We want to build a six-axis robot arm with two grippers that works on a bench right beside people, with no fence. The customers inspect small machined implants: pick one from a tray, show it to a camera, put it down in another tray. Two grippers let it swap parts without a second trip. Parts are up to 40 mm wide. We expect to sell 6,000 a year.

It has to carry 5 kg, tooling included, with the load's centre up to 100 mm beyond the tool face, and reach 850 mm from the base's axis with the tool pointing down. It should repeat within 0.05 mm. Every joint should turn a full turn either way, at 180 degrees a second. If the power goes it must hold its load. Aim for IP54 and ISO 10218-1. The whole thing, with grippers, bench mount and 6 m cable, must stay under 28 kg so that two people can lift it in, and take no more than a 210 mm square of bench, cable aside. Our control box exists already: 48 V, 12 A at most. The bench has slots for M8 bolts at the corners of a 145 mm square. Customers also have stands with four M8 holes on a 132 mm circle and two 8 mm pins 120 mm apart, so the foot has to fit those too. The tool face is ISO 9409-1-50-4-M6.

We're a die caster with a machine shop and a small assembly hall. We don't cut gears or wind motors. The toolroom can build four casting dies at most before launch, and the assembly crew is small, so faults should show up before the whole arm is together.

# The design

**What the load asks of each axis**

The worst case is the arm stretched level with the load as far out as the wrist allows. Axis 6 lies 99.7 mm from axis 4, and the load's centre lies 99.6 + 100 mm along the tool, so its lever about wrist 1 is √(99.7² + 199.6²) = 223 mm. With links of 425 and 392.2 mm, the lever is 615 mm at the elbow and 1,040 mm at the shoulder.

- Shoulder: 5 × 9.81 × 1.04 = 51 N m for the load. I estimate 14 kg of arm centred 0.44 m out, another 60 N m. I design for 120.
- Elbow: 30 N m for the load and about 20 for the forearm and wrist.
- Wrist 1: 10.9 N m for the load and about 1.6 for the parts beyond it, so 12.5. Wrist 2 sees about 10.
- Base: no weight while the foot stands upright, only acceleration.

**Two joint sizes, three housing dies**

Six equal joints would be simplest to build. But a large joint weighs about 2.5 kg more than a small one, and three of them near 0.85 m would add 3 × 2.5 × 9.81 × 0.85 = 63 N m at the shoulder, past what its drive can sustain. A middle size for the elbow would use up the last die and bring another gear, motor and board. So there are three large joints and three small ones on one plan. Wrist 2 needs a longer port, which makes a third housing: it puts the tool's axis 126 mm to the side of the forearm's, so that the gripper bracket, 80.5 mm to its end, can turn beside the 75 mm tube.

**Repeating within 0.05 mm**

One arc minute of play at the shoulder moves the load 1,040 × 0.00029 = 0.3 mm. That rules out an ordinary planetary gearbox. I buy hollow strain wave gears, sizes 25 and 14, with the flexspline fixed and the toothed ring round it turning, which gives 101:1. Their crossed roller bearing also carries the tipping load.

The large motor gives 1.8 × 101 × 0.75 = 136 N m, the small one 0.42 × 101 × 0.7 = 30. I rate the joints at 135 and 14 N m, the latter being the small gear's limit for the mean torque, with peaks of 150 and 28. At 180 degrees a second the motors run at 3,030 rpm, under their 3,100. An encoder on each motor and an absolute one on each output give position.

**Holding without power**

A spring-applied friction brake needs a magnet that pulls against the full clamping spring. Instead a solenoid lifts a 3 mm pin against 0.4 N. Without power the pin drops between the four arms of a star on the motor shaft. The star is clamped between oiled bronze washers so that it slips before the gear is overloaded: 101 × 2 × (0.10 to 0.15) × 400 N × 15 mm = 121 to 182 N m in large joints, and 17 to 26 in small ones by the same sum. A picked shim sets 150 and 22 N m.

At full speed the star's own swing still strikes the pin, which stresses the large star's arms to an estimated 1,290 MPa. Spring steel 301 bears 1,350, only 5% more. So the stars are cut from maraging steel and aged, which bears about 1,900.

Four arms mean up to 90/101 = 0.9 degrees of free fall at each joint. From the shoulder alone that is 16 mm at the load.

**Wires through a turning arm**

Wires outside the arm would snag on people and trays, and slip rings in six joints add wear. Each joint passes its wires down a plastic sleeve inside the hollow motor shaft, with 1 mm between the sleeve and a large shaft. The sleeve turns with the output, so the wires never touch the fast shaft. A tie on the guard plate and a rubber grip in the sleeve's head keep the twist between them, away from the crimps. Three leads run from board to board: 48 V, 0 V, and a bus lead that also holds a stop line. The stop line cuts the gate drivers and the brake solenoid on every drive board without the processor's help.

**Seams that stay slim**

Bolted flanges would stand out beyond the housings. Here a spigot slides into a collar and radial screws hold it: ten M4 on large seams and on the forearm's, eight M3 on small ones. At 150 N m each M4 sees 150/(10 × 0.0525) = 286 N. A key pin sets the angle. A rubber band covers the screws, and where the seam meets a turning housing its thin lip wipes the neighbour's face.

**Housings, tubes and foot**

The housings are die-cast A380, 36,000 a year in all. Three slides, from the output, the lid and the port, form all the hollows, so each needs draft and a little stock on machined seats. The lid's mouth slants: high over the port, low at the back, where hands reach the board.

The elbow bend turns a corner inside, which straight slides can't follow, so it is sand-cast in A356 and needs no die-casting die. The upper tube is 6061-T6, 85 mm across with a 3.5 mm wall; 120 N m stresses it to about 7 MPa, so strength doesn't govern it. The forearm tube is 75 mm with 2.5 mm. Both are turned from thick tube with their flares. The foot is forged, then machined for the 132 mm bolt circle, with a round hole and a radial slot for the pins. A milled plate 190 mm square carries it on the bench.

**Feeling contact at the tool**

The tool flange hangs on a spider with three spokes. Twelve shear gauges on them read force and torque on all three axes, and motor current gives a second indication of contact. A flat bracket carries two bought grippers 86 mm apart, which leaves 11 mm between their bodies. The fingers reach sideways, and their silicone pads sit lowest so that nothing else touches the tray. Bracket and grippers leave about 2.5 kg of the payload.

**Building and servicing**

Each joint is a finished module. Stator, gear and output flange go in from the output side; brake, board and guard plate from the lid's side. It is programmed, slip-tested and run in before it meets the arm. The arm then grows from the bench outward. At each seam the spigot goes home, the screws are tightened and the band is pushed over. Each joint is plugged in and powered up before the next goes on. Then come the lids, and the grippers last. To change a joint, open the lids beside its seams, unplug the wires, roll back the bands, take off the slide rings under them and undo the radial screws. At the foot and the tool flange the wires are unplugged last, on their slack.

**Check against the brief**

- Payload 5 kg: to be tested. The rated torque is enough, 120 of 135 N m and 12.5 of 14. Whether the closed joints, which have no fan, can shed the motors' heat at that torque has to be worked out. The gears reach full life only at a mean of 87 and 10 N m, so constant work at full stretch shortens it. The gear bearings' tipping load is still to be confirmed with the supplier.
- Reach 850 mm, tool down: met. With the finger pads down at the bench's top, wrist 1 stands 49 mm above the shoulder and the tool's axis √(915.5² + 133.3²) = 925 mm out.
- Repeatability 0.05 mm: to be tested.
- A full turn either way: missed. The drives allow it, but the shoulder's turn ends where the arm meets the bench, and the elbow's at about 160 degrees, where the arm meets itself. The controller must stop both while the gap is still 100 mm, enough for a hand; would the buyer accept the shorter turns? In some poses the grippers limit the wrists too. No joint has a hard stop, and no encoder counts its turns; board and control box store them.
- 180 degrees a second: missed so far under full load, and to be tested. The motors have only 2% of speed to spare, while at 12 A the 6 m cable's 1.3 mm² cores lose 2 × 6 × 0.0175/1.3 × 12 = 1.9 V, or 4%, so it needs thicker cores or the motors a faster winding. Also, 135 N m at that speed takes 135 × 3.14/0.75 = 565 W of the 576 available, before the losses in windings and boards. So one fully loaded axis may have to slow down, and several can't run flat out together. The controller must keep each move within 576 W; may loaded moves take longer?
- Holding without power: missed so far, and to be tested. The free fall comes first and slip may add to it. A second pin, half a gap round from the first, must halve the fall, since more arms would leave a pin too little time to drop between them; would the buyer accept the half that is left? Room for it in the small joints must be checked, and both pins' catch at full speed tested. The grippers' self-locking drives keep hold of the part.
- IP54: to be tested, above all at the turning lips. The grippers' own rating has to be asked of their maker.
- ISO 10218-1: missed so far, and to be assessed. Each joint has one processor, with the stop line as the independent channel. If that processor fails, the arm could hit someone, so each board needs a second that checks angle, speed and torque and can open the stop line. Its circuit, and its place on the small boards, have to be worked out. At full speed the shoulder alone moves the load at 1.04 × 3.14 = 3.3 m/s, too fast for contact with a person, so work without a fence needs a lower speed, derived from the contact limits of ISO/TS 15066 and proved by measured forces.
- Under 28 kg: met on an estimate of 24.8 kg, to be weighed.
- 210 mm square: met. The plate is 190 mm and the cable gland reaches 95.5 mm from the axis.
- 40 mm parts: met, the pads open to 50 mm.
- Bench, stand and tool faces: met. The plate has M8 holes on the 145 mm square, the foot takes bolts on 132 mm and pins 120 mm apart, and the tool face has four M6 on 50 mm, a 31.5 mm recess and a 6 mm pin hole.
- Four dies: met with three.
- 6,000 a year: not shown. It means 36,000 joints to assemble, slip-test and run in, so the crew's hours and the number of test stands must be calculated.
- Faults found early: met for the joints, which are tested one by one. The wire sets between them come tested, but their connections can only be checked on the arm, so each joint is powered up there before the next goes on.

**Next**

The second pin, the second processor and the thicker cores or faster winding aren't in the model that follows yet. They and the buyer's answers hold up its release.

design.py (build123d, millimetres) builds the pieces and their assembly, and ends with product, the parts list, where each made piece names the folder of its shop programs. Its other words: bodies: what moves as one, the first standing still; joins: how the copies of a body hold; joints: a tree, each at 0 in the pose drawn; stops: copies that meet at the end of a range; couples: gears, screws, belts and cables; cables: drawn only; order: each copy with the way it comes from, and how far; show: about six seconds of the product at work; stands: false if it is held, hung or bolted down; mounted: what a wall, door or bench holds; yearly: how many are made in a year; spec: the ratings, loads, sizes and flows of such a product; drives: what moves each axis; tools: tool points with their payload; unit: two parts of one bought reducer or screw. Part 1 of 4:

FILE: design.py
"""Six-axis collaborative arm, 5 kg and 850 mm, on a bench plate, with two electric grippers."""

from collections import defaultdict
from math import cos, pi, radians, sin, sqrt, tan
from types import SimpleNamespace

from build123d import *


# ---------------------------------------------------------------- axes
SHOULDER_HEIGHT = 162.5
UPPER_ARM = 425
FOREARM = 392.2
FOREARM_OFFSET = 7  # forearm's middle, sideways from axis 1
WRIST_OFFSET = 133.3  # axis 5, sideways from axis 1
TOOL_OFFSET = 99.6  # tool face, from axis 5
POSE = (-5, -3, -1, 4, 0, 0)

# ---------------------------------------------------------------- shop allowances
LEAD = 0.4  # lead-in chamfer
EDGE_BREAK = 0.4  # on cut edges that a hand meets
SLIP, SEAM_SLIP = 0.04, 0.1  # off the diameter of a pilot, and of a seam's spigot
BOND = 0.04  # play of a bonded seat
RACE_SEAT = 0.03  # play of a bearing in its seat, H7
KEY_D, KEY_PRESS, KEY_PLAY = 3, 0.02, 0.1  # the pins that clock one piece to the next: tight in one, free in the other
RUN = 0.2  # between the moving parts of a bought unit
DRAFT = 1.5
CLEAR = {2: 2.4, 3: 3.4, 4: 4.5, 5: 5.5, 6: 6.6, 8: 9}  # clearance holes
PITCH = {2: 0.4, 3: 0.5, 4: 0.7, 5: 0.8, 6: 1, 8: 1.25, 12: 1.5}
CAP = {2: (3.8, 1.5), 3: (5.5, 2.5), 4: (7, 3), 5: (8.5, 4), 6: (10, 5), 8: (13, 6)}  # ISO 4762: head, key
SUNK = {3: (6.72, 2), 4: (8.96, 2.5)}  # ISO 10642: head, key
TORX_CONE, TORX_HEAD, TORX_KEY = 6.3, 5.5, 2.4  # ISO 14581 M3: countersink, head, T10 recess
COUNTERBORE = {3: 6, 4: 8, 6: 11, 8: 15}
CAP_SCREWS = {  # all screws but the lids' are class 12.9 or 10.9, set with thread lock
    "Foot bolt": (8, 30), "Block screw": (3, 6), "Earth screw": (4, 5), "Reader screw": (2, 5), "Spider screw": (3, 10), "Hub screw": (4, 12), "Board screw": (3, 16),
    "Bracket screw": (6, 12), "Coupling screw": (6, 12), "Gripper screw": (5, 25), "Finger screw": (3, 8),
}

# ---------------------------------------------------------------- the two joint sizes
# A joint's own frame: z is its axis, the lid is up, the output down, and the side port points to +x.
LARGE = SimpleNamespace(
    name="Large",
    r=57.5,  # housing
    face=-65,  # housing's output end
    neck=60,  # port's shoulder
    seam=13,  # shoulder to the neighbour, under the band
    gap=0.5,  # collar's end to the neighbour
    band=1.5,
    mouth=(8, 40.5, 59),  # height of the slanted mouth at the back, on the axis and over the port
    crown=65, crown_tilt=7, crown_r=700, lid_edge=7, lid_draft=3, skirt=2.5,
    post_r=49, post_angles=(45, 135, 225, 315), top_posts=(15, 6, 6, 15),
    wall=2.3, window=(22, -12, 40), ribs=(60, 90, 120, 240, 270, 300),
    spigot_r=52.5, spigot=11.5, seam_m=4, seam_screw=10, seam_n=10, seam_at=7, seam_head=SUNK[4][0],
    gear_size=25, gear_r=55, ring_h=18.5, rim_h=3, plate_h=5, ledge_h=8.5,
    gear_m=4, gear_screw=35, gear_pcr=51, gear_n=12, gear_pin=10,
    spline_r=42.5, pitch_r=32, pilot_r=33, cam_h=9, out_pcr=38.5, out_screw=12, out_n=16,
    journal_r=15, journal_fit=0.012, race_r=21, race_h=7, cam_r=16.5, rotor_r=14.5, brake_r=12.5, bore_r=10.5,
    snap=(21.6, 2.3, 1.5), shaft_seal_r=18.5, shaft_seal_h=4, preload_strip=0.5, flat=0.8,  # snap ring: groove's radius, width, thickness
    stator_r=42.5, stack_h=23, coil_h=5.5, air_r=31.5, stator_rim=2.2,
    deck=7, deck_h=3.5, pulpit_back=38.5, heat_angles=(244, 296), sleeve_r=9.5, sleeve_wall=2,
    star_root=17.5, star_tip=32, star_root_w=7, star_fillet=3, star_hub=19.5, star_hub_round=14,
    pin_at=29, shim_r=17.5, clip_h=1.2, groove_r=11.95, spring_h=2.4, spring_strip=1.35,
    encoder_r=19, guard_r=32, board_r=53, wire=2, reader_angle=105, motor_angle=270,
    plug_r=35.5, shaft_plug=(40, 70), brake_plug=(38, 202), tabs=(4.8, 6.3), anchor_r=27,
    rated=135, peak=150,  # the motor's 1.8 N m x 101 x 0.75, under the gear's limit of 140 for the mean torque; the controller limits the peak
)
SMALL = SimpleNamespace(
    name="Small",
    r=37.5,
    face=-46.7,
    neck=45,
    seam=8,
    gap=0.4,
    band=1,
    mouth=(13.5, 33.5, 39),
    crown=60, crown_tilt=0, crown_r=400, lid_edge=8, lid_draft=3, skirt=1.5,
    post_r=29.5, post_angles=(60, 180, 300), top_posts=(12, 12, 12),
    wall=2, window=(15, -7, 25), ribs=(),
    spigot_r=33, spigot=8, seam_m=3, seam_screw=8, seam_n=8, seam_at=3.3, seam_head=TORX_CONE,
    gear_size=14, gear_r=35, ring_h=13, rim_h=2.5, plate_h=4, ledge_h=6,
    gear_m=3, gear_screw=25, gear_pcr=32, gear_n=8, gear_pin=8,
    spline_r=25.5, pitch_r=18, pilot_r=19, cam_h=6, out_pcr=22, out_screw=8, out_n=8,
    journal_r=8.5, journal_fit=0.01, race_r=13, race_h=5, cam_r=9.5, rotor_r=8, brake_r=7, bore_r=5.75,
    snap=(13.4, 1.75, 1.2), shaft_seal_r=11.5, shaft_seal_h=3, preload_strip=0.3, flat=0.5,
    stator_r=25, stack_h=14, coil_h=4, air_r=17.5, stator_rim=1.6,
    deck=4, deck_h=3, pulpit_back=25.8, heat_angles=(), sleeve_r=5.25, sleeve_wall=1.5,
    star_root=10.5, star_tip=22, star_root_w=5, star_fillet=2, star_hub=11.5, star_hub_round=8,
    pin_at=19.5, shim_r=10, clip_h=1, groove_r=6.7, spring_h=1.5, spring_strip=0.8,
    encoder_r=13, guard_r=18, board_r=33.5, wire=1.6, reader_angle=97.5, motor_angle=260,
    plug_r=21.5, shaft_plug=(25, 138), brake_plug=(27, 212), tabs=(2.8, 4.8), anchor_r=14.5,
    rated=14, peak=28,  # the gear's limit for the mean torque, under the motor's 0.42 x 101 x 0.7; the controller limits the peak
)
LONG_NECK = WRIST_OFFSET - FOREARM_OFFSET + SMALL.face - SMALL.seam  # port of wrist 2
RATIO = 101  # 200 teeth on the fixed flexspline, 202 on the turning ring
SPEED = 180
BLEND = 6  # how far the port's blend runs down the housing
BRIGHT_EDGE = 0.3  # the turned chamfer beside each band
SLIDE_RING, SLIDE_WRAP, SLIDE_PLAY = 0.5, 359, 0.5
LIP_L, LIP_ROOT, LIP_W, LIP_IN, LIP_SQUEEZE = 1.2, 1.1, 0.25, 1.2, 0.5
BAND_STRETCH, BAND_PROUD = 0.018, 0.5

# lids
LID_WALL, GASKET, GASKET_FREE, SQUEEZE, LID_WASHER = 2, 2.5, 3.2, 0.2, 0.5
BEAD_OUT, BEAD_H, SKIRT_AT_PORT = 2, 2, 1.3
POCKET_D = 6.6
PANEL_OUT, PANELS = 0.6, ((148, 19, 40), (180, 4, 54))  # panel and rib on the back of a small lid: angle, width, top

# under the lids, alike in both sizes
BOARD_POST, GUARD_POST, POST_STUD, POST_AF = 15, 20, 6, 5.5
BOARD_H, GUARD_H = 1.6, 1
SHIM_H, LINING_H, STAR_H, PRELOAD_H = 0.5, 0.8, 1.5, 1.4
SNAP_PLAY, SNAP_EDGE = 0.1, 2
CORD, CORD_DEPTH, CORD_GROOVE = 1.5, 1.2, 2  # O-ring round the front bearing
STATIC_CORD, STATIC_DEPTH, STATIC_GROOVE = 1, 0.8, 1.5  # O-rings at the gear's bolted faces and behind the tool connector
PILOT_H, PILOT_CORD_AT, TRACK_SEAT, TRACK_CLEAR = 3, 1.1, 0.7, 0.3  # the output flange's pilot, and its seat for the encoder's track
MOTOR_WINDOW_W, MOTOR_WINDOW_IN, MOTOR_WINDOW_OUT = 13, 9, 5.5  # from the stator's rim
DISC_H, DISC_LIP, DISC_GAP, DISC_SCREW = 4, 0.5, 2, 4  # the motor's encoder ring
PULPIT_H, PULPIT_W, PULPIT_CLEAR = 10, 11, 1  # the cast arm that guides the brake pin over the star
HEAT_AT, HEAT_L, HEAT_W, HEAT_WALL, HEAT_GAP, HEAT_PAD = 38.2, 9.5, 16, 3, 1.2, 1.5  # bosses under the power stage
PIN_D, PIN_STROKE, SOLENOID_R, SOLENOID_H, SOLENOID_NOSE, PLUNGER_L = 3, 3, 5, 25, 6, 9
KNOB_R, KNOB_H, KNOB_ROOM = 4.5, 2.5, 6
SOLENOID_ANGLE, SENSOR_ANGLE = 180, 320
READER_L, READER_W, READER_SCREWS, READER_SLOT, READER_HOLE = 15, 5.4, 10.5, 3.2, 6.5
PLUG_H, PLUG_PITCH, PLUG_HOLE, SIGNAL_PLUG_H, FINE_PLUG_H, SIGNAL_WIRE = 17, 3.5, 1.7, 7.3, 6.3, 1.8
LINK_ROW, LANE_GAP = (-5.5, -1, 4.8), 0.2  # +48 V tab, 0 V tab and bus plug side by side; gap between their wires
GRIP_L, GRIP_RIM, GRIP_PRESS, GRIP_PINCH = 6, 1, 0.15, 0.3  # the rubber plug that clamps the wires in a sleeve
TIE_W, TIE_T, TIE_HEAD, TIE_SEAT, ANCHOR_HOLE = 2.5, 1, 4.5, 3.5, 3.5  # cable ties
TIE_BASE, TIE_FROM_SEAM = (10, 20), 40  # the ties in the tubes
SLEEVE_KEY_W, SLEEVE_KEY_OUT, SLEEVE_KEY_H = 3, 1.2, 1.5
SLEEVE_RIM, SLEEVE_HEAD, SLEEVE_PLAY, BARB = 1.5, 1.2, 0.05, 0.4
STAR_ARMS, STAR_TIP_W, GUARD_SLOT, GUARD_PLAY, TAIL_HOLE = 4, 2.5, 1.5, 0.15, 3
FLEX_WALL, SEAL_W, SEAL_H, SLOTS, POLES, AIR_GAP = 0.7, 2.5, 3.5, 18, 20, 0.6  # gear and motor
CORE_DRAFT, STOCK, LEDGE_WEB = 1.3, 0.5, 3.5

# tubes and bend
UPPER_R, UPPER_FLARE, FORE_FLARE = 42.5, 15, 10
LAND, FLARE_BLEND = 2, 10
UPPER_WALL, FORE_WALL, TUBE_SPIGOT, SPIGOT_WALL, ADAPTER_LAP = 3.5, 2.5, 9, 7.5, 20
FORE = SimpleNamespace(name="Forearm", r=48, neck=60, seam=12, gap=0.5, band=1.5, spigot_r=43, spigot=10.5, seam_m=4, seam_screw=10, seam_n=10, seam_at=6.2, seam_head=SUNK[4][0])
ADAPTER_R, ADAPTER_KEY_AT, ADAPTER_SNAP_AT = 35.3, -3, -7.5
ADAPTER_SNAP = (ADAPTER_R + 1, 2.3, 1.5)
SEAM_KEY_L, SEAM_KEY_IN = 6, 3.8
BEND_LEAN = 5  # how far the bend's back lies inside a quarter ellipse
BEND_WALL, BEND_RIM, SAND_STOCK = 4, 7, 1.5

# foot and bench plate
FOOT_R, FOOT_RIM = 75.5, 22
FOOT_PCR, FOOT_HOLE, FOOT_SEAT, FOOT_SEAT_D = 66, 8.5, 14, 14
NOTCH_R, NOTCH_ANGLE = 7.5, 38  # the four upright pockets over the bolts
FOOT_ANGLES = (45, 135, 225, 315)
FOOT_BORE_R, FOOT_FLOOR, FORGE_DRAFT = 50, 9, 3
FOOT_PIN, FOOT_PIN_AT, FOOT_PIN_L = 8, 60, 16
FOOT_PIN_SEAT, FOOT_PIN_DEPTH, FOOT_SLOT = FOOT_PIN + 0.03, FOOT_PIN_L / 2 + 1, 10  # a hole places the foot and a radial slot clocks it
GLAND_Z, GLAND_M, GLAND_SEAT, BASE_CABLE = 13, 12, 73.5, 6.5
BLOCK_SCREWS, BLOCK_H = 40, 14  # terminal block on the foot's cover
HATCH_R, HATCH_SEAT, COVER_R, COVER_H, COVER_PCR, COVER_SCREW, COVER_GASKET = 32, 4.2, 44, 3, 38, 8, 1
EARTH_AT, LUG_H, LUG_L = 37, 0.8, 14
PLATE_W, PLATE_H, PLATE_CORNER, PLATE_BOSS, PLATE_HOLES, PLATE_SEAT = 190, 14, 6, 6, 145, 5
BENCH_TURN = 5

# tool flange, ISO 9409-1-50-4-M6
TOOL_R, TOOL_PCR, TOOL_RECESS_D, TOOL_RECESS, TOOL_PIN = 31.5, 25, 31.5, 6, 6
TOOL_ANGLES = (45, 135, 225, 315)
TOOL_END, TOOL_EDGE, TOOL_LEAD_IN = -93, 3, 7
M8_Z, M8_FLAT, M8_FLAT_W, M8_OUT = -67, 35, 13, 9
M8_WALL, M8_HOLE, M8_FLANGE_R, M8_FLANGE_H, M8_KEY, M8_BACK, M8_CORNER = 3.5, 8.1, 7, 2, 5.85, 6.5, 4.2
M8_NUT_D, M8_NUT_H, M8_NUT_SEAT = 11, 1.8, 11.5
FLANGE_TOP, TOOL_LEDGE, TOOL_BORE_R, TOOL_GAP = -88, -81, 30, 0.25
SPIDER_H, SPIDER_PCR, SPIDER_RIM_R, SPIDER_HUB_R, SPOKE_W, SPOKE_FILLET, HUB_PCR, HUB_PILOT_R = 5, 26.5, 23, 14, 5, 2.6, 9.5, 4
GAUGE_AT, GAUGE_W, GAUGE_H, TERMINAL_AT, TERMINAL_W, TERMINAL_L = 17.8, 3.6, 0.3, 26.2, 5, 10
SPOKES, GAUGE_PLUG_AT, GAUGE_LEAD_AT, GAUGE_NOTCH = (60, 180, 300), 21.5, 28, (3.5, 9)
RIM_SCREWS, BOARD_SCREWS, HUB_SCREWS, HUB_PIN = (0, 40, 120, 160, 240, 280), (80, 200, 320), (60, 120, 240, 300), 4
TOOL_THREAD, SEAL_Z, SEAL_ROOT_R, SEAL_GROOVE = 8.5, -90.5, 30.1, 2.5
SPACER_H, TOOL_BOARD_R, M8_NOTCH = 5, 29.5, (3, 15)
TOOL_PLUGS = {"Tool power plug": (13, -6, 8), "Tool signal plug": (13, 6, FINE_PLUG_H)}  # x, y, height
TOOL_LINK_AT, TOOL_LINK_BACK, TOOL_LINK_H = (-13.5, 13), 11.7, 7.6  # the side-entry plug: its pins, how far behind them the wires enter, its height

# dual bracket and grippers
BRACKET_H, GRIPPER_AT = 12, 43
BRACKET_PILOT, BRACKET_SEAT, GRIPPER_PILOT_R = 3, 5, 17
COUPLING_SEAT, COUPLING_THREAD, COUPLING_PIN_L, COUPLING_PIN_ANGLE = 4, 9.5, 10, 45
DIAMOND_HEAD, DIAMOND_UNDER, DIAMOND_FLANK, DIAMOND_NECK = 5, 0.01, 30, (0.2, 0.8)  # head of a diamond pin, g6, and the grinding relief under it
DIAMOND_LAND = {HUB_PIN: 1, TOOL_PIN: 1.5}
GRIPPER_R, COUPLING_H, GRIPPER_H, GRIPPER_PCR, GRIPPER_SHOULDER = 37.5, 14, 92, 31.5, 18
GRIPPER_WAIST = ((GRIPPER_R, 20), (34.5, 31), (29.5, 47), (31.5, 61), (36, 76), (32, GRIPPER_H))
GRIPPER_SEAM, CHEEK_SCREWS, CHEEK_SCREW_Z, CHEEK_SEAT = 80, 20, 75, 27.5
END_SCREWS, END_SEAT = (33, 32), 3.2
OVAL_L, OVAL_W, OVAL_Z, OVAL_ANGLE, LEAD_PLATE_L, LEAD_PLATE_W, LEAD_PLATE_SCREWS, COVER_SEAM = 18, 10, 7, 270, 22, 10, 15, 0.5
LEAD_PLUG_AT, LEAD_PLUG_L, SPLITTER_L, SPLITTER_AT = 14, 22, 26, (56, -14, 6)
JAW_L, JAW_W, JAW_AT, JAW_STROKE, JAW_OUT = 18, 12, 16, 25, 5
PINION_R, PINION_LOW, PINION_STEM = 3, GRIPPER_H - 11, 12
FINGER_L, FINGER_H, FINGER_HEEL = 73, 6.5, 13
FINGER_SCREWS, FINGER_SEAT, FINGER_KEY, FINGER_SLOT = 10, 3.5, 2, JAW_L + 0.1
TANG_L, TANG_W, TANG_H, PAD_L, PAD_WALL = 22, 8, 4, 20, 2

# ---------------------------------------------------------------- heights in a joint, from the output up
for j in (LARGE, SMALL):
    j.flange_low, j.flange_top = j.face - j.gap - j.spigot, j.face - 1
    j.seam_z = j.face - j.seam + j.seam_at
    j.out_seat = j.flange_low + j.gear_m + 0.5
    j.hub_top = j.flange_top + PILOT_H
    j.hub_floor = j.hub_top - j.race_h - PRELOAD_H
    j.cam_low = j.hub_top + 1.5
    j.ring_low = j.face + 0.5 + j.gear_m
    j.rim_low = j.ring_low + j.ring_h
    j.plate_low = j.rim_low + j.rim_h
    j.ledge = j.plate_low + j.plate_h
    j.race_low = j.ledge - 2.5 - j.race_h
    j.boss_low, j.boss_top = j.race_low - j.snap[2] - SNAP_EDGE, j.race_low + j.race_h + 0.5 + j.shaft_seal_h
    j.snap_groove = (j.race_low - j.snap[2], j.race_low + SNAP_PLAY)
    j.cord_z = j.hub_top - j.race_h / 2
    j.cord_groove = (j.cord_z - CORD_GROOVE / 2, j.cord_z + CORD_GROOVE / 2)
    j.pilot_groove = (j.flange_top + PILOT_CORD_AT - STATIC_GROOVE / 2, j.flange_top + PILOT_CORD_AT + STATIC_GROOVE / 2)
    j.hat_rim_r = j.spline_r + 2.5
    j.rim_cord_r = j.hat_rim_r + STATIC_CORD
    j.track_r, j.track_low = j.spline_r + TRACK_CLEAR, j.flange_top - TRACK_SEAT
    j.ceiling = j.deck - j.deck_h
    j.stack_top = j.ceiling - 1.5 - j.coil_h
    j.stack_low = j.stack_top - j.stack_h
    j.shim_low = j.deck + 1
    j.star_low = j.shim_low + LINING_H
    j.star_top = j.star_low + STAR_H
    j.spring_low = j.star_top + LINING_H
    j.pulpit = j.deck + PULPIT_H
    j.clip_low = j.spring_low + j.spring_h + SHIM_H
    j.board = j.deck + BOARD_POST
    j.shaft_top = j.board - DISC_GAP - DISC_LIP
    j.flat_r = j.brake_r - j.flat
    j.board_top = j.board + BOARD_H
    j.guard = j.board_top + GUARD_POST
    j.sleeve_low, j.sleeve_top = j.flange_low - SLEEVE_HEAD, j.guard + GUARD_H + 1.5
    j.gear_angles = [j.reader_angle + (k + 0.5) * 360 / j.gear_n for k in range(j.gear_n)]
    j.pin_angle = j.reader_angle + 180
    j.seat_r = j.race_r + RACE_SEAT / 2
    j.reader_r, j.reader_hole_at = j.gear_pcr - 1.5, j.gear_pcr - 0.8
    j.wire_r = j.board_r - 1.4  # leads rise here, through notches in the board's edge
    j.wire_bend, j.lane = 3.3 * j.wire, j.wire + LANE_GAP
    j.links = {"port": (j.plug_r, 0), "shaft": j.shaft_plug}
    j.plugs = {"motor": (j.plug_r, j.motor_angle), "encoder": (j.wire_r - 11, j.reader_angle), "brake": j.brake_plug}
    j.collar_r = j.r - j.band - SLIDE_RING
    j.bead_r = j.r + BEAD_OUT + 0.6  # the lid's bead, at the foot of its draft
FORE.collar_r = FORE.r - FORE.band  # this seam doesn't turn: its band lies on the collar itself
COVER_TOP = HATCH_SEAT - COVER_GASKET + SQUEEZE
KNOB_AT = BOARD_POST + BOARD_H + GUARD_POST + GUARD_H - PULPIT_H + KNOB_ROOM + PIN_STROKE


# ================================================================ frames
def frame(origin, x_dir, z_dir):
    return Location(Plane(origin, x_dir, z_dir))


def turn(angle):
    return Rot(0, 0, angle)


def polar(r, angle, z=0):
    return (r * cos(radians(angle)), r * sin(radians(angle)), z)


def radial(r, angle, z):
    """A place on a barrel about z, with its own z pointing outward."""
    return turn(angle) * Pos(r, 0, z) * ALONG_X


def spaced(count, start=0):
    return [start + 360 * k / count for k in range(count)]


FLIP = Rot(180, 0, 0)
ALONG_X = Rot(0, 90, 0)
UPPER_OFFSET = LARGE.neck + LARGE.seam - LARGE.face
FOOT_TOP = SHOULDER_HEIGHT + LARGE.face - LARGE.seam
BEND_TOP = UPPER_OFFSET - FOREARM_OFFSET + LARGE.face - LARGE.seam
TOOL_TOP = SMALL.face - SMALL.seam
FORE_END = FOREARM - SMALL.neck - SMALL.seam
ADAPTER_KEY = radial(ADAPTER_SNAP[0] - 0.1, 180, ADAPTER_KEY_AT)  # the pin's outer end
ADAPTER_GROOVE_R = ADAPTER_R - ADAPTER_SNAP[1] - 0.2
BEND_PORTS = ((LARGE, Pos(0, 0, BEND_TOP)), (FORE, Pos(FORE.neck, 0, 0) * ALONG_X))

BENCH = turn(BENCH_TURN)
FOOT = BENCH * Pos(0, 0, PLATE_H + PLATE_BOSS)
J1 = FOOT * Pos(0, 0, SHOULDER_HEIGHT) * turn(POSE[0])
J2 = J1 * frame((UPPER_OFFSET, 0, 0), (0, 0, 1), (1, 0, 0)) * turn(POSE[1])
J3 = J2 * Pos(UPPER_ARM, 0, 0) * turn(180)
BEND = J3 * Pos(0, 0, FOREARM_OFFSET - UPPER_OFFSET) * turn(90 + POSE[2])
J4 = BEND * frame((FOREARM, 0, 0), (-1, 0, 0), (0, 0, -1))
J5 = J4 * turn(-POSE[3]) * frame((0, 0, FOREARM_OFFSET - WRIST_OFFSET), (0, 0, 1), (1, 0, 0))
J6 = J5 * turn(90 - POSE[4]) * frame((0, 0, TOOL_TOP - SMALL.neck), (0, 0, 1), (-1, 0, 0))
TOOL = J6 * turn(-90 - POSE[5])
BRACKET = TOOL * Pos(0, 0, -TOOL_OFFSET) * FLIP
COUPLINGS = [BRACKET * Pos(0, y, BRACKET_H) for y in (-GRIPPER_AT, GRIPPER_AT)]
GRIPPERS = [place * Pos(0, 0, COUPLING_H) for place in COUPLINGS]


# ================================================================ sketches and bodies that several pieces use
UP = (Align.CENTER, Align.CENTER, Align.MIN)
DOWN = (Align.CENTER, Align.CENTER, Align.MAX)


def lean(depth, angle=DRAFT):
    return abs(depth) * tan(radians(angle))


def eased(corners):
    """Each corner (r, z) of a closed outline as points (r, z, radius of the arc that leads there). A third number chamfers the corner or, if negative, rounds it."""
    out = []
    for k, (r, z, *size) in enumerate(corners):
        if not size:
            out.append([(r, z, 0)])
            continue
        here = Vector(r, z)
        back, on = ((Vector(*other[:2]) - here).normalized() for other in (corners[k - 1], corners[(k + 1) % len(corners)]))
        radius = max(-size[0], 0)
        leg = radius / tan(radians(back.get_angle(on)) / 2) if radius else size[0]
        first, last = here + back * leg, here + on * leg
        out.append([(first.X, first.Y, 0), (last.X, last.Y, radius if back.cross(on).Z > 0 else -radius)])
    return out


def outline(corners, plane=Plane.XY):
    points = [point for corner in eased(corners) for point in corner]
    with BuildSketch(plane) as sketch:
        with BuildLine():
            for start, (*end, radius) in zip(points[-1:] + points, points):
                RadiusArc(start[:2], tuple(end), radius) if radius else Line(start[:2], tuple(end))
        make_face()
    return sketch.sketch


def half_section(outside, inside=()):
    """Half the section of a round piece, from its outside and inside, both listed upward."""
    return outline([*outside, *inside[::-1]], Plane.XZ)


def ring_section(inner, outer, low, high):
    return half_section([(inner, low), (outer, low), (outer, high), (inner, high)])


def turned(outside, inside=()):
    with BuildPart() as body:
        revolve(half_section(outside, inside), Axis.Z)
    return body.part


def ring(inner, outer, low, high):
    with BuildPart() as body:
        revolve(ring_section(inner, outer, low, high), Axis.Z)
    return body.part


def ruled_ring(rims):
    """The ring whose faces run straight from each closed curve to the next."""
    return Solid(Shell([Face.make_surface_from_curves(a, b) for a, b in zip(rims, rims[1:] + rims[:1])])).fix()


def above_mouth(j, lift=0, reach=100):
    """All that lies over a housing's slanted, curved mouth."""
    back, middle, front = (z + lift for z in j.mouth)
    with BuildPart() as room:
        with BuildSketch(Plane.XZ):
            with BuildLine(mode=Mode.PRIVATE):
                arc = ThreePointArc((-j.r, back), (0, middle), (j.r, front))
            with Locations((0, back - 12)):
                Rectangle(2 * reach, 2 * reach, align=(Align.CENTER, Align.MIN))
            with Locations(arc.arc_center):
                Circle(arc.radius, mode=Mode.SUBTRACT)
        extrude(amount=reach, both=True)
    return room.part


def under_skirt(j, reach=150):
    """All that lies under the end of a lid's skirt, which follows the mouth and is square to the wall all round."""
    back, middle, front = j.mouth
    arc = Edge.make_three_point_arc((-j.r, 0, back - j.skirt), (0, 0, middle - j.skirt), (j.r, 0, front + GASKET - SKIRT_AT_PORT))
    centre, angles = arc.arc_center, spaced(24, 180)
    heights = [centre.Z + sqrt(arc.radius**2 - (polar(j.bead_r, angle)[0] - centre.X) ** 2) for angle in angles]
    rims = [
        Edge.make_spline([Vector(polar(r, angle, z - drop)) for angle, z in zip(angles, heights)], periodic=True, parameters=list(range(len(angles) + 1)))
        for r, drop in ((j.r / 2, reach), (reach, reach), (reach, 0), (j.r / 2, 0))
    ]
    return ruled_ring(rims)


def port_blend(j, neck):
    """The side port: round at its shoulder, it flows into the barrel along an oval that reaches half way round."""
    sunk = j.r - 0.1
    rails = []
    for angle in map(radians, spaced(48)):
        wrap = 0.98 * pi / 2 * sin(angle)
        z = (j.r + 1 + BLEND / 2) * cos(angle) - BLEND / 2 * cos(angle) ** 2
        root = Vector(sunk * cos(wrap), sunk * sin(wrap), z)
        rim = Vector(0, root.Y, root.Z).normalized()
        knee = rim * sunk + Vector(sunk * (1 - rim.Y * sin(wrap)) / cos(wrap), 0, 0)
        rails.append((rim * j.r + Vector(neck, 0, 0), knee, root))
    hoops = []
    for t in (k / 8 for k in range(9)):
        shares = ((1 - t) ** 2, 3 * t * (1 - t), t**2)
        points = [(a * shares[0] + b * shares[1] + c * shares[2]) / sum(shares) for a, b, c in rails]
        hoops.append(Edge.make_spline(points, periodic=True, parameters=list(range(len(rails) + 1))))
    heart = Edge.make_spline([Vector(-10, a.Y / 4, a.Z / 4) for a, _, _ in rails], periodic=True, parameters=list(range(len(rails) + 1)))
    skin = Shell.make_loft([Wire([hoop]) for hoop in hoops]).faces()
    return Solid(Shell([Face(Wire([hoops[0]])), *skin, Face.make_surface_from_curves(hoops[-1], heart), Face(Wire([heart]))])).fix()


def housing_skin(j, neck, face):
    port = port_blend(j, neck)
    with BuildPart() as skin:
        with Locations((0, 0, face)):
            Cylinder(j.r, j.crown + 10 - face, align=UP, rotation=(0, 0, 180))
        add(above_mouth(j), mode=Mode.SUBTRACT)
        add(port)
    return skin.part


def bend_skin(wall=0, rim=0):
    """A quarter turn from the elbow's seam to the forearm's narrower one; wall and rim give its inside."""
    hoops = []
    for angle in (radians(a) for a in range(0, 91, 10)):
        big, small = (j.r - wall - (rim - wall) * cos(2 * angle) ** 12 for j in (LARGE, FORE))
        across = Vector(big * cos(angle), 0, small * sin(angle))
        slim = BEND_LEAN / 2 * sin(2 * angle) ** 2
        middle = Vector(FORE.neck * (1 - cos(angle)), 0, BEND_TOP * (1 - sin(angle))) + across.normalized() * slim
        with BuildSketch(Plane(middle, across, across.cross(Vector(0, 1, 0)))) as hoop:
            Ellipse(across.length - slim, big + (small - big) * sin(angle) ** 2 - slim)
        hoops.append(hoop.sketch)
    with BuildPart() as skin:
        loft(hoops)
    return skin.part


def lid_dome(j, inset=0):
    """A lid's drafted side and its tilted, slightly domed crown, so much inside the outer face."""
    low, high, reach = j.mouth[0] - 10, j.crown + 15, j.r + 20
    radius = [j.r + 0.5 - inset - (z - j.mouth[0]) * tan(radians(j.lid_draft)) for z in (low, high)]
    with BuildPart() as crown:
        with BuildSketch(Plane.XZ):
            with BuildLine():
                arc = Bezier((0, 0), (reach / 2, 0), (reach, -(reach**2) / 2 / j.crown_r))
                Polyline(arc @ 1, (reach, -100), (0, -100), (0, 0))
            make_face()
        revolve(axis=Axis.Z)
    with BuildPart() as dome:
        with Locations((0, 0, low)):
            Cone(*radius, high - low, align=UP)
        with Locations(Pos(0, 0, j.crown - inset) * Rot(0, -j.crown_tilt, 0)):
            add(crown.part, mode=Mode.INTERSECT)
        fillet(dome.edges().filter_by(lambda e: e.length > 2 * j.r and (e @ 0.5).Z > j.mouth[1]), j.lid_edge - inset)
    return dome.part


def lid_pocket(j, angle, floor, grow=0):
    """The notch in a lid's edge in which a screw sits."""
    with BuildPart() as pocket:
        with BuildSketch(Plane(turn(angle) * Pos(j.post_r + 8, 0, floor))):
            SlotCenterToCenter(16, POCKET_D + 2 * grow)
        extrude(amount=20, taper=-2)
    return pocket.part


def lid_floors(j):
    return [(angle, j.guard + GUARD_H + post + LID_WALL) for angle, post in zip(j.post_angles, j.top_posts)]


def lid_body(j):
    """A lid's outside: dome, bead round the rim, screw notches and, on a small one, the raised panel and rib."""
    with BuildPart() as bead:
        with Locations((0, 0, j.mouth[0] - 10)):
            Cone(j.bead_r, j.bead_r - lean(70, 1), 70, align=UP)
        add(above_mouth(j, GASKET + BEAD_H), mode=Mode.SUBTRACT)
        fillet(bead.faces().filter_by(GeomType.CYLINDER).edges(), 1.5)
    with BuildPart() as body:
        if j is SMALL:
            for angle, width, top in PANELS:
                with BuildSketch(Plane(turn(angle) * Pos(j.r, 0, top) * FLIP)):
                    Rectangle(14, width)
                extrude(amount=top, taper=-DRAFT)
            add(lid_dome(j, -PANEL_OUT), mode=Mode.INTERSECT)
        add(lid_dome(j))
        add(bead.part)
        add(under_skirt(j), mode=Mode.SUBTRACT)
        for angle, floor in lid_floors(j):
            add(lid_pocket(j, angle, floor), mode=Mode.SUBTRACT)
            with Locations(polar(j.post_r, angle, floor)):
                Hole(CLEAR[3] / 2, LID_WALL + 1)
    return body.part


def lid_hollow(j):
    """The room under the dome, and the step in which gasket and housing lie inside the skirt."""
    with BuildPart() as room:
        top = j.mouth[2] + 2 * GASKET
        revolve(half_section([(0, -5), (j.r + 0.15 + lean(top + 5, 0.55), -5), (j.r + 0.15, top), (0, top)]), Axis.Z)
        add(above_mouth(j, GASKET), mode=Mode.SUBTRACT)
        add(lid_dome(j, LID_WALL))
        for angle, floor in lid_floors(j):
            add(lid_pocket(j, angle, floor - LID_WALL, 1.4), mode=Mode.SUBTRACT)
    return room.part


def lid(j):
    with BuildPart() as cap:
        add(lid_body(j))
        add(lid_hollow(j), mode=Mode.SUBTRACT)
    return cap.part


def gasket(j):
    with BuildPart() as seal:
        revolve(ring_section(j.r - j.wall - 0.2, j.r, 0, j.crown), Axis.Z)
        add(above_mouth(j, (GASKET - GASKET_FREE) / 2), mode=Mode.INTERSECT)
        add(above_mouth(j, (GASKET + GASKET_FREE) / 2), mode=Mode.SUBTRACT)
    return seal.part


# ================================================================ housings
def collar(j, stock=0):
    """The ring under a band, standing on its shoulder; with stock, as it is cast."""
    return ring(0, j.collar_r + stock, 0, j.seam - j.gap + stock)


def collar_bore(j):
    """The seat for a neighbour's spigot, H7, and the slot for the spigot's key pin."""
    end = j.seam - j.gap
    with BuildPart() as seat:
        revolve(half_section([(0, end - j.spigot), (j.spigot_r, end - j.spigot), (j.spigot_r, end - LEAD), (j.spigot_r + 2 * LEAD, end + LEAD), (0, end + LEAD)]), Axis.Z)
        add(key_slot(j))
    return seat.part


def key_slot_depth(j):
    return j.seam - j.gap - j.seam_at + KEY_D / 2 + 0.5


def key_slot(j):
    with BuildPart() as slot:
        with Locations(((j.spigot_r + j.collar_r) / 2, 0, j.seam - j.gap)):
            Box(6, KEY_D + KEY_PLAY, 2 * key_slot_depth(j))
    return slot.part


def collar_core(j, depth):
    """The drafted core that a slide draws out of a collar; depth is measured behind the shoulder."""
    end, r = j.seam - j.gap + STOCK, j.spigot_r - STOCK
    step = end - j.spigot
    return turned([(0, -depth), (r - 0.5 - lean(depth + step, CORE_DRAFT), -depth), (r - 0.5, step), (r - lean(j.spigot), step), (r, end), (r + 0.1, end + 2), (0, end + 2)])


def seam_places(j):
    return [radial(j.collar_r - 0.1, angle, j.seam_at) for angle in spaced(j.seam_n, 180 / j.seam_n)]


def seam_hole(j):
    head, shank = j.seam_head / 2, CLEAR[j.seam_m] / 2
    return turned([(0, -5), (shank, -5), (shank, shank - head), (head + 0.1, 0.1), (head + 0.1, 0.5), (0, 0.5)])


def gear_bore(j):
    """The machined seats of gear and stator, listed upward."""
    return [(j.gear_r + LEAD, j.face), (j.gear_r + 0.015, j.face + LEAD), (j.gear_r + 0.015, j.ledge), (j.stator_r + BOND / 2, j.ledge, LEAD), (j.stator_r + BOND / 2, j.stack_top)]


def bright_edge(j):
    """The chamfer round the output end, drawn on at both ends."""
    return [(j.r - 2 * BRIGHT_EDGE, j.face - BRIGHT_EDGE), (j.r + BRIGHT_EDGE / 2, j.face + 1.5 * BRIGHT_EDGE)]


def motor_room(j):
    """What the slide on the output side cores out; its blades pass the deck to form the pulpit's underside and to hollow the heat bosses."""
    gear, stator, coil, root = j.gear_r - 0.3, j.stator_r - 0.3, j.stator_r - j.stator_rim + 0.8, j.ceiling - 1.5
    inner, outer = j.pin_at - PULPIT_W / 2 - 0.5, j.star_tip + PULPIT_CLEAR + 0.2
    with BuildPart() as room:
        revolve(half_section([
            (0, j.face - 2), (gear, j.face - 2), (gear - lean(j.ledge - j.face + 2, CORE_DRAFT), j.ledge - STOCK),
            (stator, j.ledge - STOCK), (stator - lean(j.stack_top - j.ledge, CORE_DRAFT), j.stack_top - STOCK),
            (coil - 0.1, j.stack_top - STOCK), (coil - 0.4, j.ceiling, -1), (j.rotor_r + 2, j.ceiling), (j.rotor_r + 1.7, j.deck + 1), (0, j.deck + 1),
        ]), Axis.Z)
        with BuildSketch(Plane(turn(SOLENOID_ANGLE) * Pos((inner + outer) / 2, 0, root))):
            RectangleRounded(outer - inner, PULPIT_W + 3.5, 1.5)
        extrude(amount=j.star_top + PULPIT_CLEAR - root, taper=3)
        for angle in j.heat_angles:
            with BuildSketch(Plane(turn(angle) * Pos(HEAT_AT - 0.3, 0, root))):
                RectangleRounded(HEAT_L - 2 * HEAT_WALL + 1.5, HEAT_W - 2 * HEAT_WALL + 1.5, 1.8)
            extrude(amount=j.board - HEAT_GAP - HEAT_WALL - root, taper=2.5)
    return room.part


def pulpit_corners(j):
    nose, half = j.pin_at - 4.5, PULPIT_W / 2
    return [(nose, -half, -4), (j.pulpit_back, -half, -1.5), (j.pulpit_back, half, -1.5), (nose, half, -4)]


def lid_room(j):
    """What the slide on the lid's side cores out: the room over the deck with its pulpit and heat bosses, and the gallery round the stator between the posts' ribs."""
    floor, top = j.ledge + LEDGE_WEB, j.mouth[2] + 3
    wall, tube = j.r - j.wall, j.stator_r + 2.4
    with BuildPart() as room:
        revolve(half_section([(0, j.deck), (tube, j.deck, -1), (tube + lean(j.deck - floor, 2), floor, -0.8), (wall - lean(top - floor, CORE_DRAFT), floor, -0.8), (wall, top), (0, top)]), Axis.Z)
        for angle in j.post_angles:
            with BuildSketch(Plane(turn(angle) * Pos(j.post_r, 0, j.deck) * FLIP)):
                Rectangle(20, 6)
            extrude(amount=j.deck - floor + 1, taper=-1, mode=Mode.SUBTRACT)
        with BuildSketch(Plane(turn(j.gear_angles[0]) * Pos(0, 0, j.ledge + j.ledge_h) * FLIP)):  # pads for the gear's screws
            with PolarLocations(j.gear_pcr, j.gear_n):
                Rectangle(16, j.gear_m + 2)
        extrude(amount=j.ledge_h, taper=-3, mode=Mode.SUBTRACT)
        with BuildSketch(Plane(turn(j.motor_angle) * Pos(j.stator_r - MOTOR_WINDOW_IN, 0, j.stack_top + 0.8))):  # the motor's plug passes straight up through the deck
            RectangleRounded(MOTOR_WINDOW_IN + MOTOR_WINDOW_OUT, MOTOR_WINDOW_W, 1, align=(Align.MIN, Align.CENTER))
        extrude(amount=j.deck - j.stack_top, taper=-3)
        extrude(outline(pulpit_corners(j), Plane(turn(SOLENOID_ANGLE) * Pos(0, 0, j.pulpit) * FLIP)), PULPIT_H + 1, taper=-DRAFT, mode=Mode.SUBTRACT)
        for angle in j.heat_angles:
            with BuildSketch(Plane(turn(angle) * Pos(HEAT_AT, 0, j.board - HEAT_GAP) * FLIP)):
                RectangleRounded(HEAT_L, HEAT_W, 2.5)
            extrude(amount=BOARD_POST, taper=-DRAFT, mode=Mode.SUBTRACT)
    return room.part


def port_room(j, neck):
    """What the port's slide cores out: a ribbed pocket down to the barrel, and the cable window through it."""
    width, low, high = j.window
    with BuildPart() as room:
        with Locations(Pos(neck, 0, 0) * ALONG_X):
            add(collar_core(j, neck))
        Cylinder(j.r, 4 * j.r, mode=Mode.SUBTRACT)
        for angle in j.ribs:
            with BuildSketch(Plane(Pos(neck - 1, 0, 0) * ALONG_X * turn(angle) * Pos(j.spigot_r - 14, 0, 0) * FLIP)):
                Rectangle(32, 2)
            extrude(amount=neck, taper=-DRAFT, mode=Mode.SUBTRACT)
        with BuildSketch(Plane.YZ.offset(j.r - j.wall - 4)):
            with Locations((0, (low + high) / 2)):
                SlotOverall(high - low, width, rotation=90)
        extrude(amount=j.wall + 5, taper=-3)
    return room.part


def housing_casting(j, neck, stock=STOCK):
    with BuildPart() as casting:
        add(housing_skin(j, neck, j.face - stock))
        with Locations(Pos(neck, 0, 0) * ALONG_X):
            add(collar(j, stock))
        for room in (motor_room(j), lid_room(j), port_room(j, neck)):
            add(room, mode=Mode.SUBTRACT)
    return casting.part


def housing(j, neck):
    port = Pos(neck, 0, 0) * ALONG_X
    with BuildPart() as case:
        add(housing_casting(j, neck, 0))
        revolve(half_section([(0, j.face), *gear_bore(j), (0, j.stack_top)]), Axis.Z, mode=Mode.SUBTRACT)
        revolve(half_section([*bright_edge(j), (j.r + BRIGHT_EDGE, j.face - BRIGHT_EDGE)]), Axis.Z, mode=Mode.SUBTRACT)
        with Locations(port):
            add(collar_bore(j), mode=Mode.SUBTRACT)
        with Locations(*[port * place for place in seam_places(j)]):
            add(seam_hole(j), mode=Mode.SUBTRACT)
        with Locations(*[polar(j.gear_pcr, angle, j.ledge) for angle in j.gear_angles]):
            Cylinder(j.gear_m / 2, j.ledge_h + j.gear_m - 1, align=UP, mode=Mode.SUBTRACT)
        with Locations(polar(j.reader_hole_at, j.reader_angle, j.ledge)):
            Cylinder(READER_HOLE / 2, j.deck - j.ledge, align=UP, mode=Mode.SUBTRACT)  # passes the reader's plug
        with Locations(polar(j.gear_pcr, j.pin_angle, j.ledge)):
            Cylinder((KEY_D + KEY_PLAY) / 2, LEDGE_WEB + 2, align=UP, mode=Mode.SUBTRACT)
        with Locations(*[polar(j.post_r, angle, j.deck) for angle in j.post_angles]):
            Hole(1.5, POST_STUD + 1.5)
        with Locations(polar(j.pin_at, SOLENOID_ANGLE, j.pulpit)):
            Hole(2.5, SOLENOID_NOSE)
    return case.part


def bend_room():
    """The bend's sand core: it leaves an even wall, which thickens toward each collar's seat."""
    with BuildPart() as room:
        add(bend_skin(BEND_WALL, BEND_RIM))
        for j, port in BEND_PORTS:
            with Locations(port):
                Cylinder(j.r - BEND_RIM, j.seam + 5, align=UP)
    return room.part


def make_elbow_bend():
    with BuildPart() as bend:
        add(bend_skin())
        for j, port in BEND_PORTS:
            with Locations(port):
                add(collar(j))
                add(collar_bore(j), mode=Mode.SUBTRACT)
            with Locations(*[port * place for place in seam_places(j)]):
                add(seam_hole(j), mode=Mode.SUBTRACT)
        add(bend_room(), mode=Mode.SUBTRACT)
    return bend.part


def slide_ring(j):
    with BuildPart() as strip:
        revolve(ring_section(j.collar_r, j.collar_r + SLIDE_RING, 0, j.seam - SLIDE_PLAY), Axis.Z, SLIDE_WRAP)
    return strip.part


def band_bore(j):
    return round((j.r - j.band) * (1 - BAND_STRETCH), 1)


def band_section(j):
    """Drawn as moulded, smaller than its seat by its stretch. Its thin lip leans inward, and bends against the middle of the neighbour's face."""
    inner, end = band_bore(j), j.seam + LIP_SQUEEZE
    outer, root = inner + j.band + BAND_PROUD, end - LIP_L
    return [(outer, 0), (outer, root), (outer - LIP_IN, end)], [(inner, 0), (inner, root), (outer - LIP_ROOT, root), (outer - LIP_IN - LIP_W, end)]


def band(j):
    return turned(*band_section(j))


# ================================================================ tubes
def seam_threads(j, z):
    """Mouths of the radial threads in a spigot."""
    return [radial(j.spigot_r, angle, z) for angle in spaced(j.seam_n, 180 / j.seam_n)]


def seam_key(j, z):
    """Mouth of the hole for the pin that lets a spigot into its collar at one angle only."""
    return radial(j.spigot_r, 0, z)


def upper_tube_section():
    j, middle = LARGE, UPPER_ARM / 2
    shoulder, spigot = j.neck + j.seam, j.spigot_r - SEAM_SLIP / 2
    end, mouth = shoulder - j.gap - TUBE_SPIGOT, j.spigot_r - SPIGOT_WALL
    outside = [(spigot, end, LEAD), (spigot, shoulder - j.gap), (j.collar_r, shoulder - j.gap), (j.collar_r, shoulder), (j.r, shoulder, BRIGHT_EDGE), (j.r, shoulder + LAND, -2), (UPPER_R, shoulder + LAND + UPPER_FLARE, -FLARE_BLEND)]
    inside = [(mouth, end, LEAD), (mouth, shoulder + 6), (UPPER_R - UPPER_WALL, shoulder + 14)]
    return [side + [(r, 2 * middle - z, *size) for r, z, *size in side[::-1]] for side in (outside, inside)]


def make_upper_tube():
    at = LARGE.neck + LARGE.seam_at
    with BuildPart() as tube:
        revolve(half_section(*upper_tube_section()), Axis.Z)
        with Locations(*seam_threads(LARGE, at), *seam_threads(LARGE, UPPER_ARM - at)):
            Hole(LARGE.seam_m / 2, SPIGOT_WALL + 1)
        with Locations(seam_key(LARGE, at), seam_key(LARGE, UPPER_ARM - at)):
            Hole((KEY_D - KEY_PRESS) / 2, SEAM_KEY_IN)
    return tube.part


def forearm_tube_section():
    j, bore = FORE, SMALL.r - FORE_WALL
    shoulder, spigot = j.neck + j.seam, j.spigot_r - SEAM_SLIP / 2
    end = shoulder - j.gap - TUBE_SPIGOT
    outside = [(spigot, end, LEAD), (spigot, shoulder - j.gap), (j.collar_r, shoulder - j.gap), (j.collar_r, shoulder), (j.r, shoulder, BRIGHT_EDGE), (j.r, shoulder + LAND, -2), (SMALL.r, shoulder + LAND + FORE_FLARE, -FLARE_BLEND), (SMALL.r, FORE_END, BRIGHT_EDGE)]
    inside = [(bore, end), (bore, FORE_END - ADAPTER_LAP - 2), (ADAPTER_R, FORE_END - ADAPTER_LAP - 1), (ADAPTER_R, FORE_END, LEAD)]
    return outside, inside


def adapter_groove():
    """The flanks of the groove, half in the tube and half in the adapter, into which the snap ring springs."""
    return ADAPTER_SNAP_AT - SNAP_PLAY, ADAPTER_SNAP_AT + ADAPTER_SNAP[2] + SNAP_PLAY


def make_forearm_tube():
    with BuildPart() as tube:
        revolve(half_section(*forearm_tube_section()), Axis.Z)
        with Locations(*seam_threads(FORE, FORE.neck + FORE.seam_at)):
            Hole(FORE.seam_m / 2, SPIGOT_WALL + 2)
        with Locations(seam_key(FORE, FORE.neck + FORE.seam_at)):
            Hole((KEY_D - KEY_PRESS) / 2, SEAM_KEY_IN)
        low, high = (FORE_END + z for z in adapter_groove())
        revolve(ring_section(ADAPTER_R - 1, ADAPTER_SNAP[0], low, high), Axis.Z, mode=Mode.SUBTRACT)
        with Locations((ADAPTER_SNAP[0], 0, FORE_END)):  # keyway for the adapter's pin
            Box(3, KEY_D + SLIP, FORE_END - high, align=(Align.MAX, Align.CENTER, Align.MAX), mode=Mode.SUBTRACT)
    return tube.part


def wrist_adapter_section():
    j = SMALL
    lap, spigot, end = ADAPTER_R - 0.05, j.spigot_r - SEAM_SLIP / 2, j.gap + j.spigot - 0.2
    outside = [(lap, -ADAPTER_LAP, LEAD), (lap, 0), (j.collar_r, 0), (j.collar_r, j.gap), (spigot, j.gap), (spigot, end, LEAD)]
    inside = [(lap - 2.5, -ADAPTER_LAP, LEAD), (lap - 2.5, -13), (j.spigot_r - 5.5, -7), (j.spigot_r - 5.5, end, LEAD)]
    return outside, inside


def make_wrist_adapter():
    with BuildPart() as adapter:
        revolve(half_section(*wrist_adapter_section()), Axis.Z)
        with Locations(*seam_threads(SMALL, SMALL.seam - SMALL.seam_at)):
            Hole(SMALL.seam_m / 2, SPIGOT_WALL)
        with Locations(seam_key(SMALL, SMALL.seam - SMALL.seam_at)):
            Hole((KEY_D - KEY_PRESS) / 2, SEAM_KEY_IN)
        with Locations(ADAPTER_KEY):
            Hole((KEY_D - KEY_PRESS) / 2, SEAM_KEY_L)
        revolve(ring_section(ADAPTER_GROOVE_R, ADAPTER_R, *adapter_groove()), Axis.Z, mode=Mode.SUBTRACT)
    return adapter.part

# ================================================================ inside a joint
def output_flange_section(j):
    """The front bearing slides in its seat, H7, on a wave washer; an O-ring seals it there. The encoder's track is bonded on the step round the top."""
    spigot, pilot, seat, sleeve = j.spigot_r - SEAM_SLIP / 2, j.pilot_r - SLIP / 2, j.seat_r, j.sleeve_r + SLEEVE_PLAY
    track = j.track_r - BOND / 2
    outside = [(spigot, j.flange_low, LEAD), (spigot, j.track_low, 0.2), (track, j.track_low), (track, j.flange_top, 0.1), (pilot, j.flange_top), (pilot, j.hub_top, LEAD)]
    return outside, [(sleeve, j.flange_low, LEAD), (sleeve, j.hub_floor), (seat, j.hub_floor), (seat, j.hub_top, LEAD)]


def seam_depth(j):
    return j.seam_screw - (j.collar_r - j.spigot_r) + 2 * PITCH[j.seam_m]


def output_pin(j):
    return Pos(polar(j.out_pcr, 180 / j.out_n, j.flange_top))


def output_flange(j):
    with BuildPart() as flange:
        revolve(half_section(*output_flange_section(j)), Axis.Z)
        with Locations(Pos(0, 0, j.flange_low) * FLIP):
            with PolarLocations(j.out_pcr, j.out_n):
                CounterBoreHole(CLEAR[j.gear_m] / 2, COUNTERBORE[j.gear_m] / 2, j.out_seat - j.flange_low)
        with Locations(*seam_threads(j, j.seam_z)):
            Hole(j.seam_m / 2, seam_depth(j))
        with Locations(seam_key(j, j.seam_z)):
            Hole((KEY_D - KEY_PRESS) / 2, SEAM_KEY_IN)
        with Locations(output_pin(j)):
            Hole((KEY_D - KEY_PRESS) / 2, j.gear_pin / 2)
        revolve(ring_section(j.race_r - 1, j.race_r + CORD_DEPTH, *j.cord_groove), Axis.Z, mode=Mode.SUBTRACT)
        revolve(ring_section(j.pilot_r - STATIC_DEPTH, j.pilot_r, *j.pilot_groove), Axis.Z, mode=Mode.SUBTRACT)
        with BuildSketch(Plane.XY.offset(j.flange_low)):  # keyway for the cable sleeve
            SlotCenterPoint((-j.sleeve_r, 0), (-j.sleeve_r - SLEEVE_KEY_OUT, 0), SLEEVE_KEY_W + 2 * KEY_PLAY)
        extrude(amount=SLEEVE_KEY_H + LEAD, mode=Mode.SUBTRACT)
    return flange.part


def end_plate_section(j):
    """The rear bearing lies between a shoulder and a snap ring; the shaft seal sits over it."""
    rim, boss, shoulder = j.gear_r - 0.01, j.race_r + 3, j.race_low + j.race_h
    outside = [(boss, j.boss_low, LEAD), (boss, j.plate_low), (rim, j.plate_low, 0.2), (rim, j.ledge, LEAD), (boss, j.ledge), (boss, j.boss_top, LEAD)]
    inside = [(j.seat_r, j.boss_low, LEAD), (j.seat_r, shoulder), (j.shaft_seal_r, shoulder), (j.shaft_seal_r, j.boss_top, LEAD)]
    return outside, inside


def gear_hole_sketch(j):
    """What runs through the gear's fixed rings: its screws, and an open slot into which the reader's lead is laid."""
    with BuildSketch(Plane.XY.offset(j.ring_low)) as holes:
        with PolarLocations(j.gear_pcr, j.gear_n, j.gear_angles[0]):
            Circle(CLEAR[j.gear_m] / 2)
        with PolarLocations(j.gear_pcr + 5, 1, j.reader_angle):
            SlotCenterToCenter(10, READER_SLOT)
    return holes.sketch


def end_plate(j):
    with BuildPart() as plate:
        revolve(half_section(*end_plate_section(j)), Axis.Z)
        revolve(ring_section(j.race_r - 1, j.snap[0], *j.snap_groove), Axis.Z, mode=Mode.SUBTRACT)
        revolve(ring_section(j.rim_cord_r - STATIC_GROOVE / 2, j.rim_cord_r + STATIC_GROOVE / 2, j.plate_low, j.plate_low + STATIC_DEPTH), Axis.Z, mode=Mode.SUBTRACT)
        extrude(gear_hole_sketch(j), j.ledge - j.ring_low, mode=Mode.SUBTRACT)
        with Locations(polar(j.gear_pcr, j.pin_angle, j.ledge)):
            Hole((KEY_D - KEY_PRESS) / 2)
    return plate.part


def motor_shaft_section(j):
    low, journal, cam = j.hub_top - j.race_h, j.journal_r + j.journal_fit / 2, j.cam_r + 0.02
    rotor, brake, stop = j.rotor_r - BOND / 2, j.brake_r - BOND / 2, j.cam_low + j.cam_h
    outside = [
        (journal, low, LEAD), (journal, j.hub_top), (cam, j.hub_top, 0.3), (cam, stop), (j.cam_r + 1.5, stop), (j.cam_r + 1.5, stop + 2), (j.cam_r, stop + 2),
        (j.cam_r, j.race_low), (journal, j.race_low), (journal, j.stack_low - 1, 0.3), (rotor, j.stack_low - 1), (rotor, j.shim_low, 0.2), (brake, j.shim_low), (brake, j.shaft_top, LEAD),
    ]
    return outside, [(j.bore_r, low), (j.bore_r, j.shaft_top)]


def motor_shaft(j):
    with BuildPart() as shaft:
        revolve(half_section(*motor_shaft_section(j)), Axis.Z)
        revolve(ring_section(j.groove_r, j.rotor_r, j.clip_low - 0.1, j.clip_low + j.clip_h), Axis.Z, mode=Mode.SUBTRACT)  # DIN 471
        with Locations((0, 0, j.shim_low)):  # two flats drive the friction washers and the encoder ring
            with PolarLocations(j.flat_r + 1, 2):
                Box(2, 2 * j.brake_r, j.shaft_top, align=UP, mode=Mode.SUBTRACT)
    return shaft.part


def washer_bore(j):
    """Radius of a friction washer's bore, and half the width between its two flats."""
    return j.brake_r + 0.08, j.flat_r + 0.08


def friction_washer(j):
    bore, flat = washer_bore(j)
    with BuildPart() as washer:
        Cylinder(j.shim_r, LINING_H, align=UP)
        with BuildSketch():
            Circle(bore)
            Rectangle(2 * flat, 2 * j.shim_r, mode=Mode.INTERSECT)
        extrude(amount=LINING_H, mode=Mode.SUBTRACT)
    return washer.part


def sleeve_skin(j):
    """A tube with a head under the output flange, a key in it and two barbs over it."""
    catch = j.hub_floor + 0.15
    with BuildPart() as skin:
        revolve(half_section([(0, catch), (j.sleeve_r + BARB, catch), (j.sleeve_r - 0.05, catch + 1.2), (0, catch + 1.2)]), Axis.Z)
        Box(3, 4 * j.r, 4 * j.r, mode=Mode.INTERSECT)
        head = j.sleeve_r + SLEEVE_RIM
        revolve(half_section([(0, j.sleeve_low), (head, j.sleeve_low), (head, j.flange_low), (j.sleeve_r, j.flange_low), (j.sleeve_r, j.sleeve_top), (0, j.sleeve_top)]), Axis.Z)
        with Locations((-j.sleeve_r, 0, j.flange_low)):
            Box(2 * SLEEVE_KEY_OUT, SLEEVE_KEY_W, SLEEVE_KEY_H, align=UP)
    return skin.part


def sleeve_mouth(j):
    return j.sleeve_r - j.sleeve_wall + lean((j.sleeve_top - j.sleeve_low) / 2, 0.55)


def sleeve_cores(j):
    """Its bore widens from the middle to two rounded mouths."""
    middle, waist, mouth = (j.sleeve_low + j.sleeve_top) / 2, j.sleeve_r - j.sleeve_wall, sleeve_mouth(j)
    return [turned([(0, middle), (waist, middle), (mouth, end, -0.6), (mouth + 0.7, end), (mouth + 0.7, end + out), (0, end + out)]) for end, out in ((j.sleeve_low, -1), (j.sleeve_top, 1))]


def cable_sleeve(j):
    with BuildPart() as sleeve:
        add(sleeve_skin(j))
        add(sleeve_cores(j), mode=Mode.SUBTRACT)
    return sleeve.part


def wire_grip(j):
    """The three wires are laid into its slot; pushed into the sleeve's head, it is squeezed shut on them."""
    r = sleeve_mouth(j) + GRIP_PRESS
    with BuildPart() as grip:
        revolve(half_section([(0, -GRIP_RIM), (j.sleeve_r + GRIP_RIM, -GRIP_RIM), (j.sleeve_r + GRIP_RIM, 0), (r, 0), (r - lean(GRIP_L, 0.55), GRIP_L, 0.6), (0, GRIP_L)]), Axis.Z)
        with BuildSketch():
            SlotCenterPoint((0, j.sleeve_r), (0, -j.lane), j.wire - GRIP_PINCH)
        extrude(amount=GRIP_L, both=True, mode=Mode.SUBTRACT)
    return grip.part


def star_corners(j):
    """A light hub with tapered arms, which spring when one of them strikes the pin."""
    corners, half_step = [], 180 / STAR_ARMS
    root, tip = j.star_root_w / 2, STAR_TIP_W / 2
    for angle in spaced(STAR_ARMS, half_step):
        for x, y, radius in ((j.star_root, -root, j.star_fillet), (j.star_tip, -tip, 1), (j.star_tip, tip, 1), (j.star_root, root, j.star_fillet)):
            spot = Vector(x, y).rotate(Axis.Z, angle)
            corners.append((spot.X, spot.Y, -radius))
        corners.append((*polar(j.star_hub, angle + half_step)[:2], -j.star_hub_round))
    return corners


def brake_star(j):
    with BuildPart() as star:
        extrude(outline(star_corners(j)), STAR_H, dir=(0, 0, 1))
        Hole(j.brake_r + 0.08)
    return star.part


def guard_corners(j):
    """A round middle with an arm to each post."""
    corners, step = [], 360 / len(j.post_angles)
    for angle in j.post_angles:
        for x, y, radius in ((j.guard_r - 1, -5, 3), (j.post_r + 3.8, -3.8, 3.4), (j.post_r + 3.8, 3.8, 3.4), (j.guard_r - 1, 5, 3)):
            spot = Vector(x, y).rotate(Axis.Z, angle)
            corners.append((spot.X, spot.Y, -radius))
        corners += [(*polar(j.guard_r * 1.04, angle + step * share)[:2], -0.7 * j.guard_r) for share in (0.35, 0.65)]
    return corners


def anchor_spot(j):
    return polar(j.anchor_r, j.shaft_plug[1])[:2]


def guard_slots(j):
    """Two staggered rings of slots, so that the plate's middle yields to the cable sleeve; the outer ring leaves out the one at the wires' anchor."""
    slots = []
    for share, start in ((0.42, 0), (0.78, 30)):
        r = j.sleeve_r + share * (j.guard_r - j.sleeve_r)
        half = r * tan(radians(30)) - 2.4 - 0.1 * r
        slots += [[tuple(Vector(r * 0.95, y).rotate(Axis.Z, angle))[:2] for y in (-half, half)] for angle in spaced(6, start) if not start or abs(angle - j.shaft_plug[1]) > 30]
    return slots


def guard_plate(j):
    with BuildPart() as plate:
        extrude(outline(guard_corners(j)), GUARD_H, dir=(0, 0, 1))
        with BuildSketch():
            Circle(j.sleeve_r + GUARD_PLAY)
            with Locations(polar(j.pin_at, SOLENOID_ANGLE)):
                Circle(TAIL_HOLE / 2)
            with Locations(anchor_spot(j)):
                Circle(ANCHOR_HOLE / 2)
            with Locations(*[polar(j.post_r, angle) for angle in j.post_angles]):
                Circle(CLEAR[3] / 2)
            for a, b in guard_slots(j):
                SlotCenterPoint((Vector(a) + Vector(b)) / 2, b, GUARD_SLOT)
        extrude(amount=GUARD_H, mode=Mode.SUBTRACT)
    return plate.part


def link_places(j, role):
    """The two power tabs and the bus plug on which a wire set ends."""
    r, angle = j.links[role]
    return [turn(angle) * Pos(r, y, j.board_top) * turn(90) for y in LINK_ROW]


def link_pieces(j):
    return [f"Tab {width}" for width in j.tabs] + ["Link plug"]
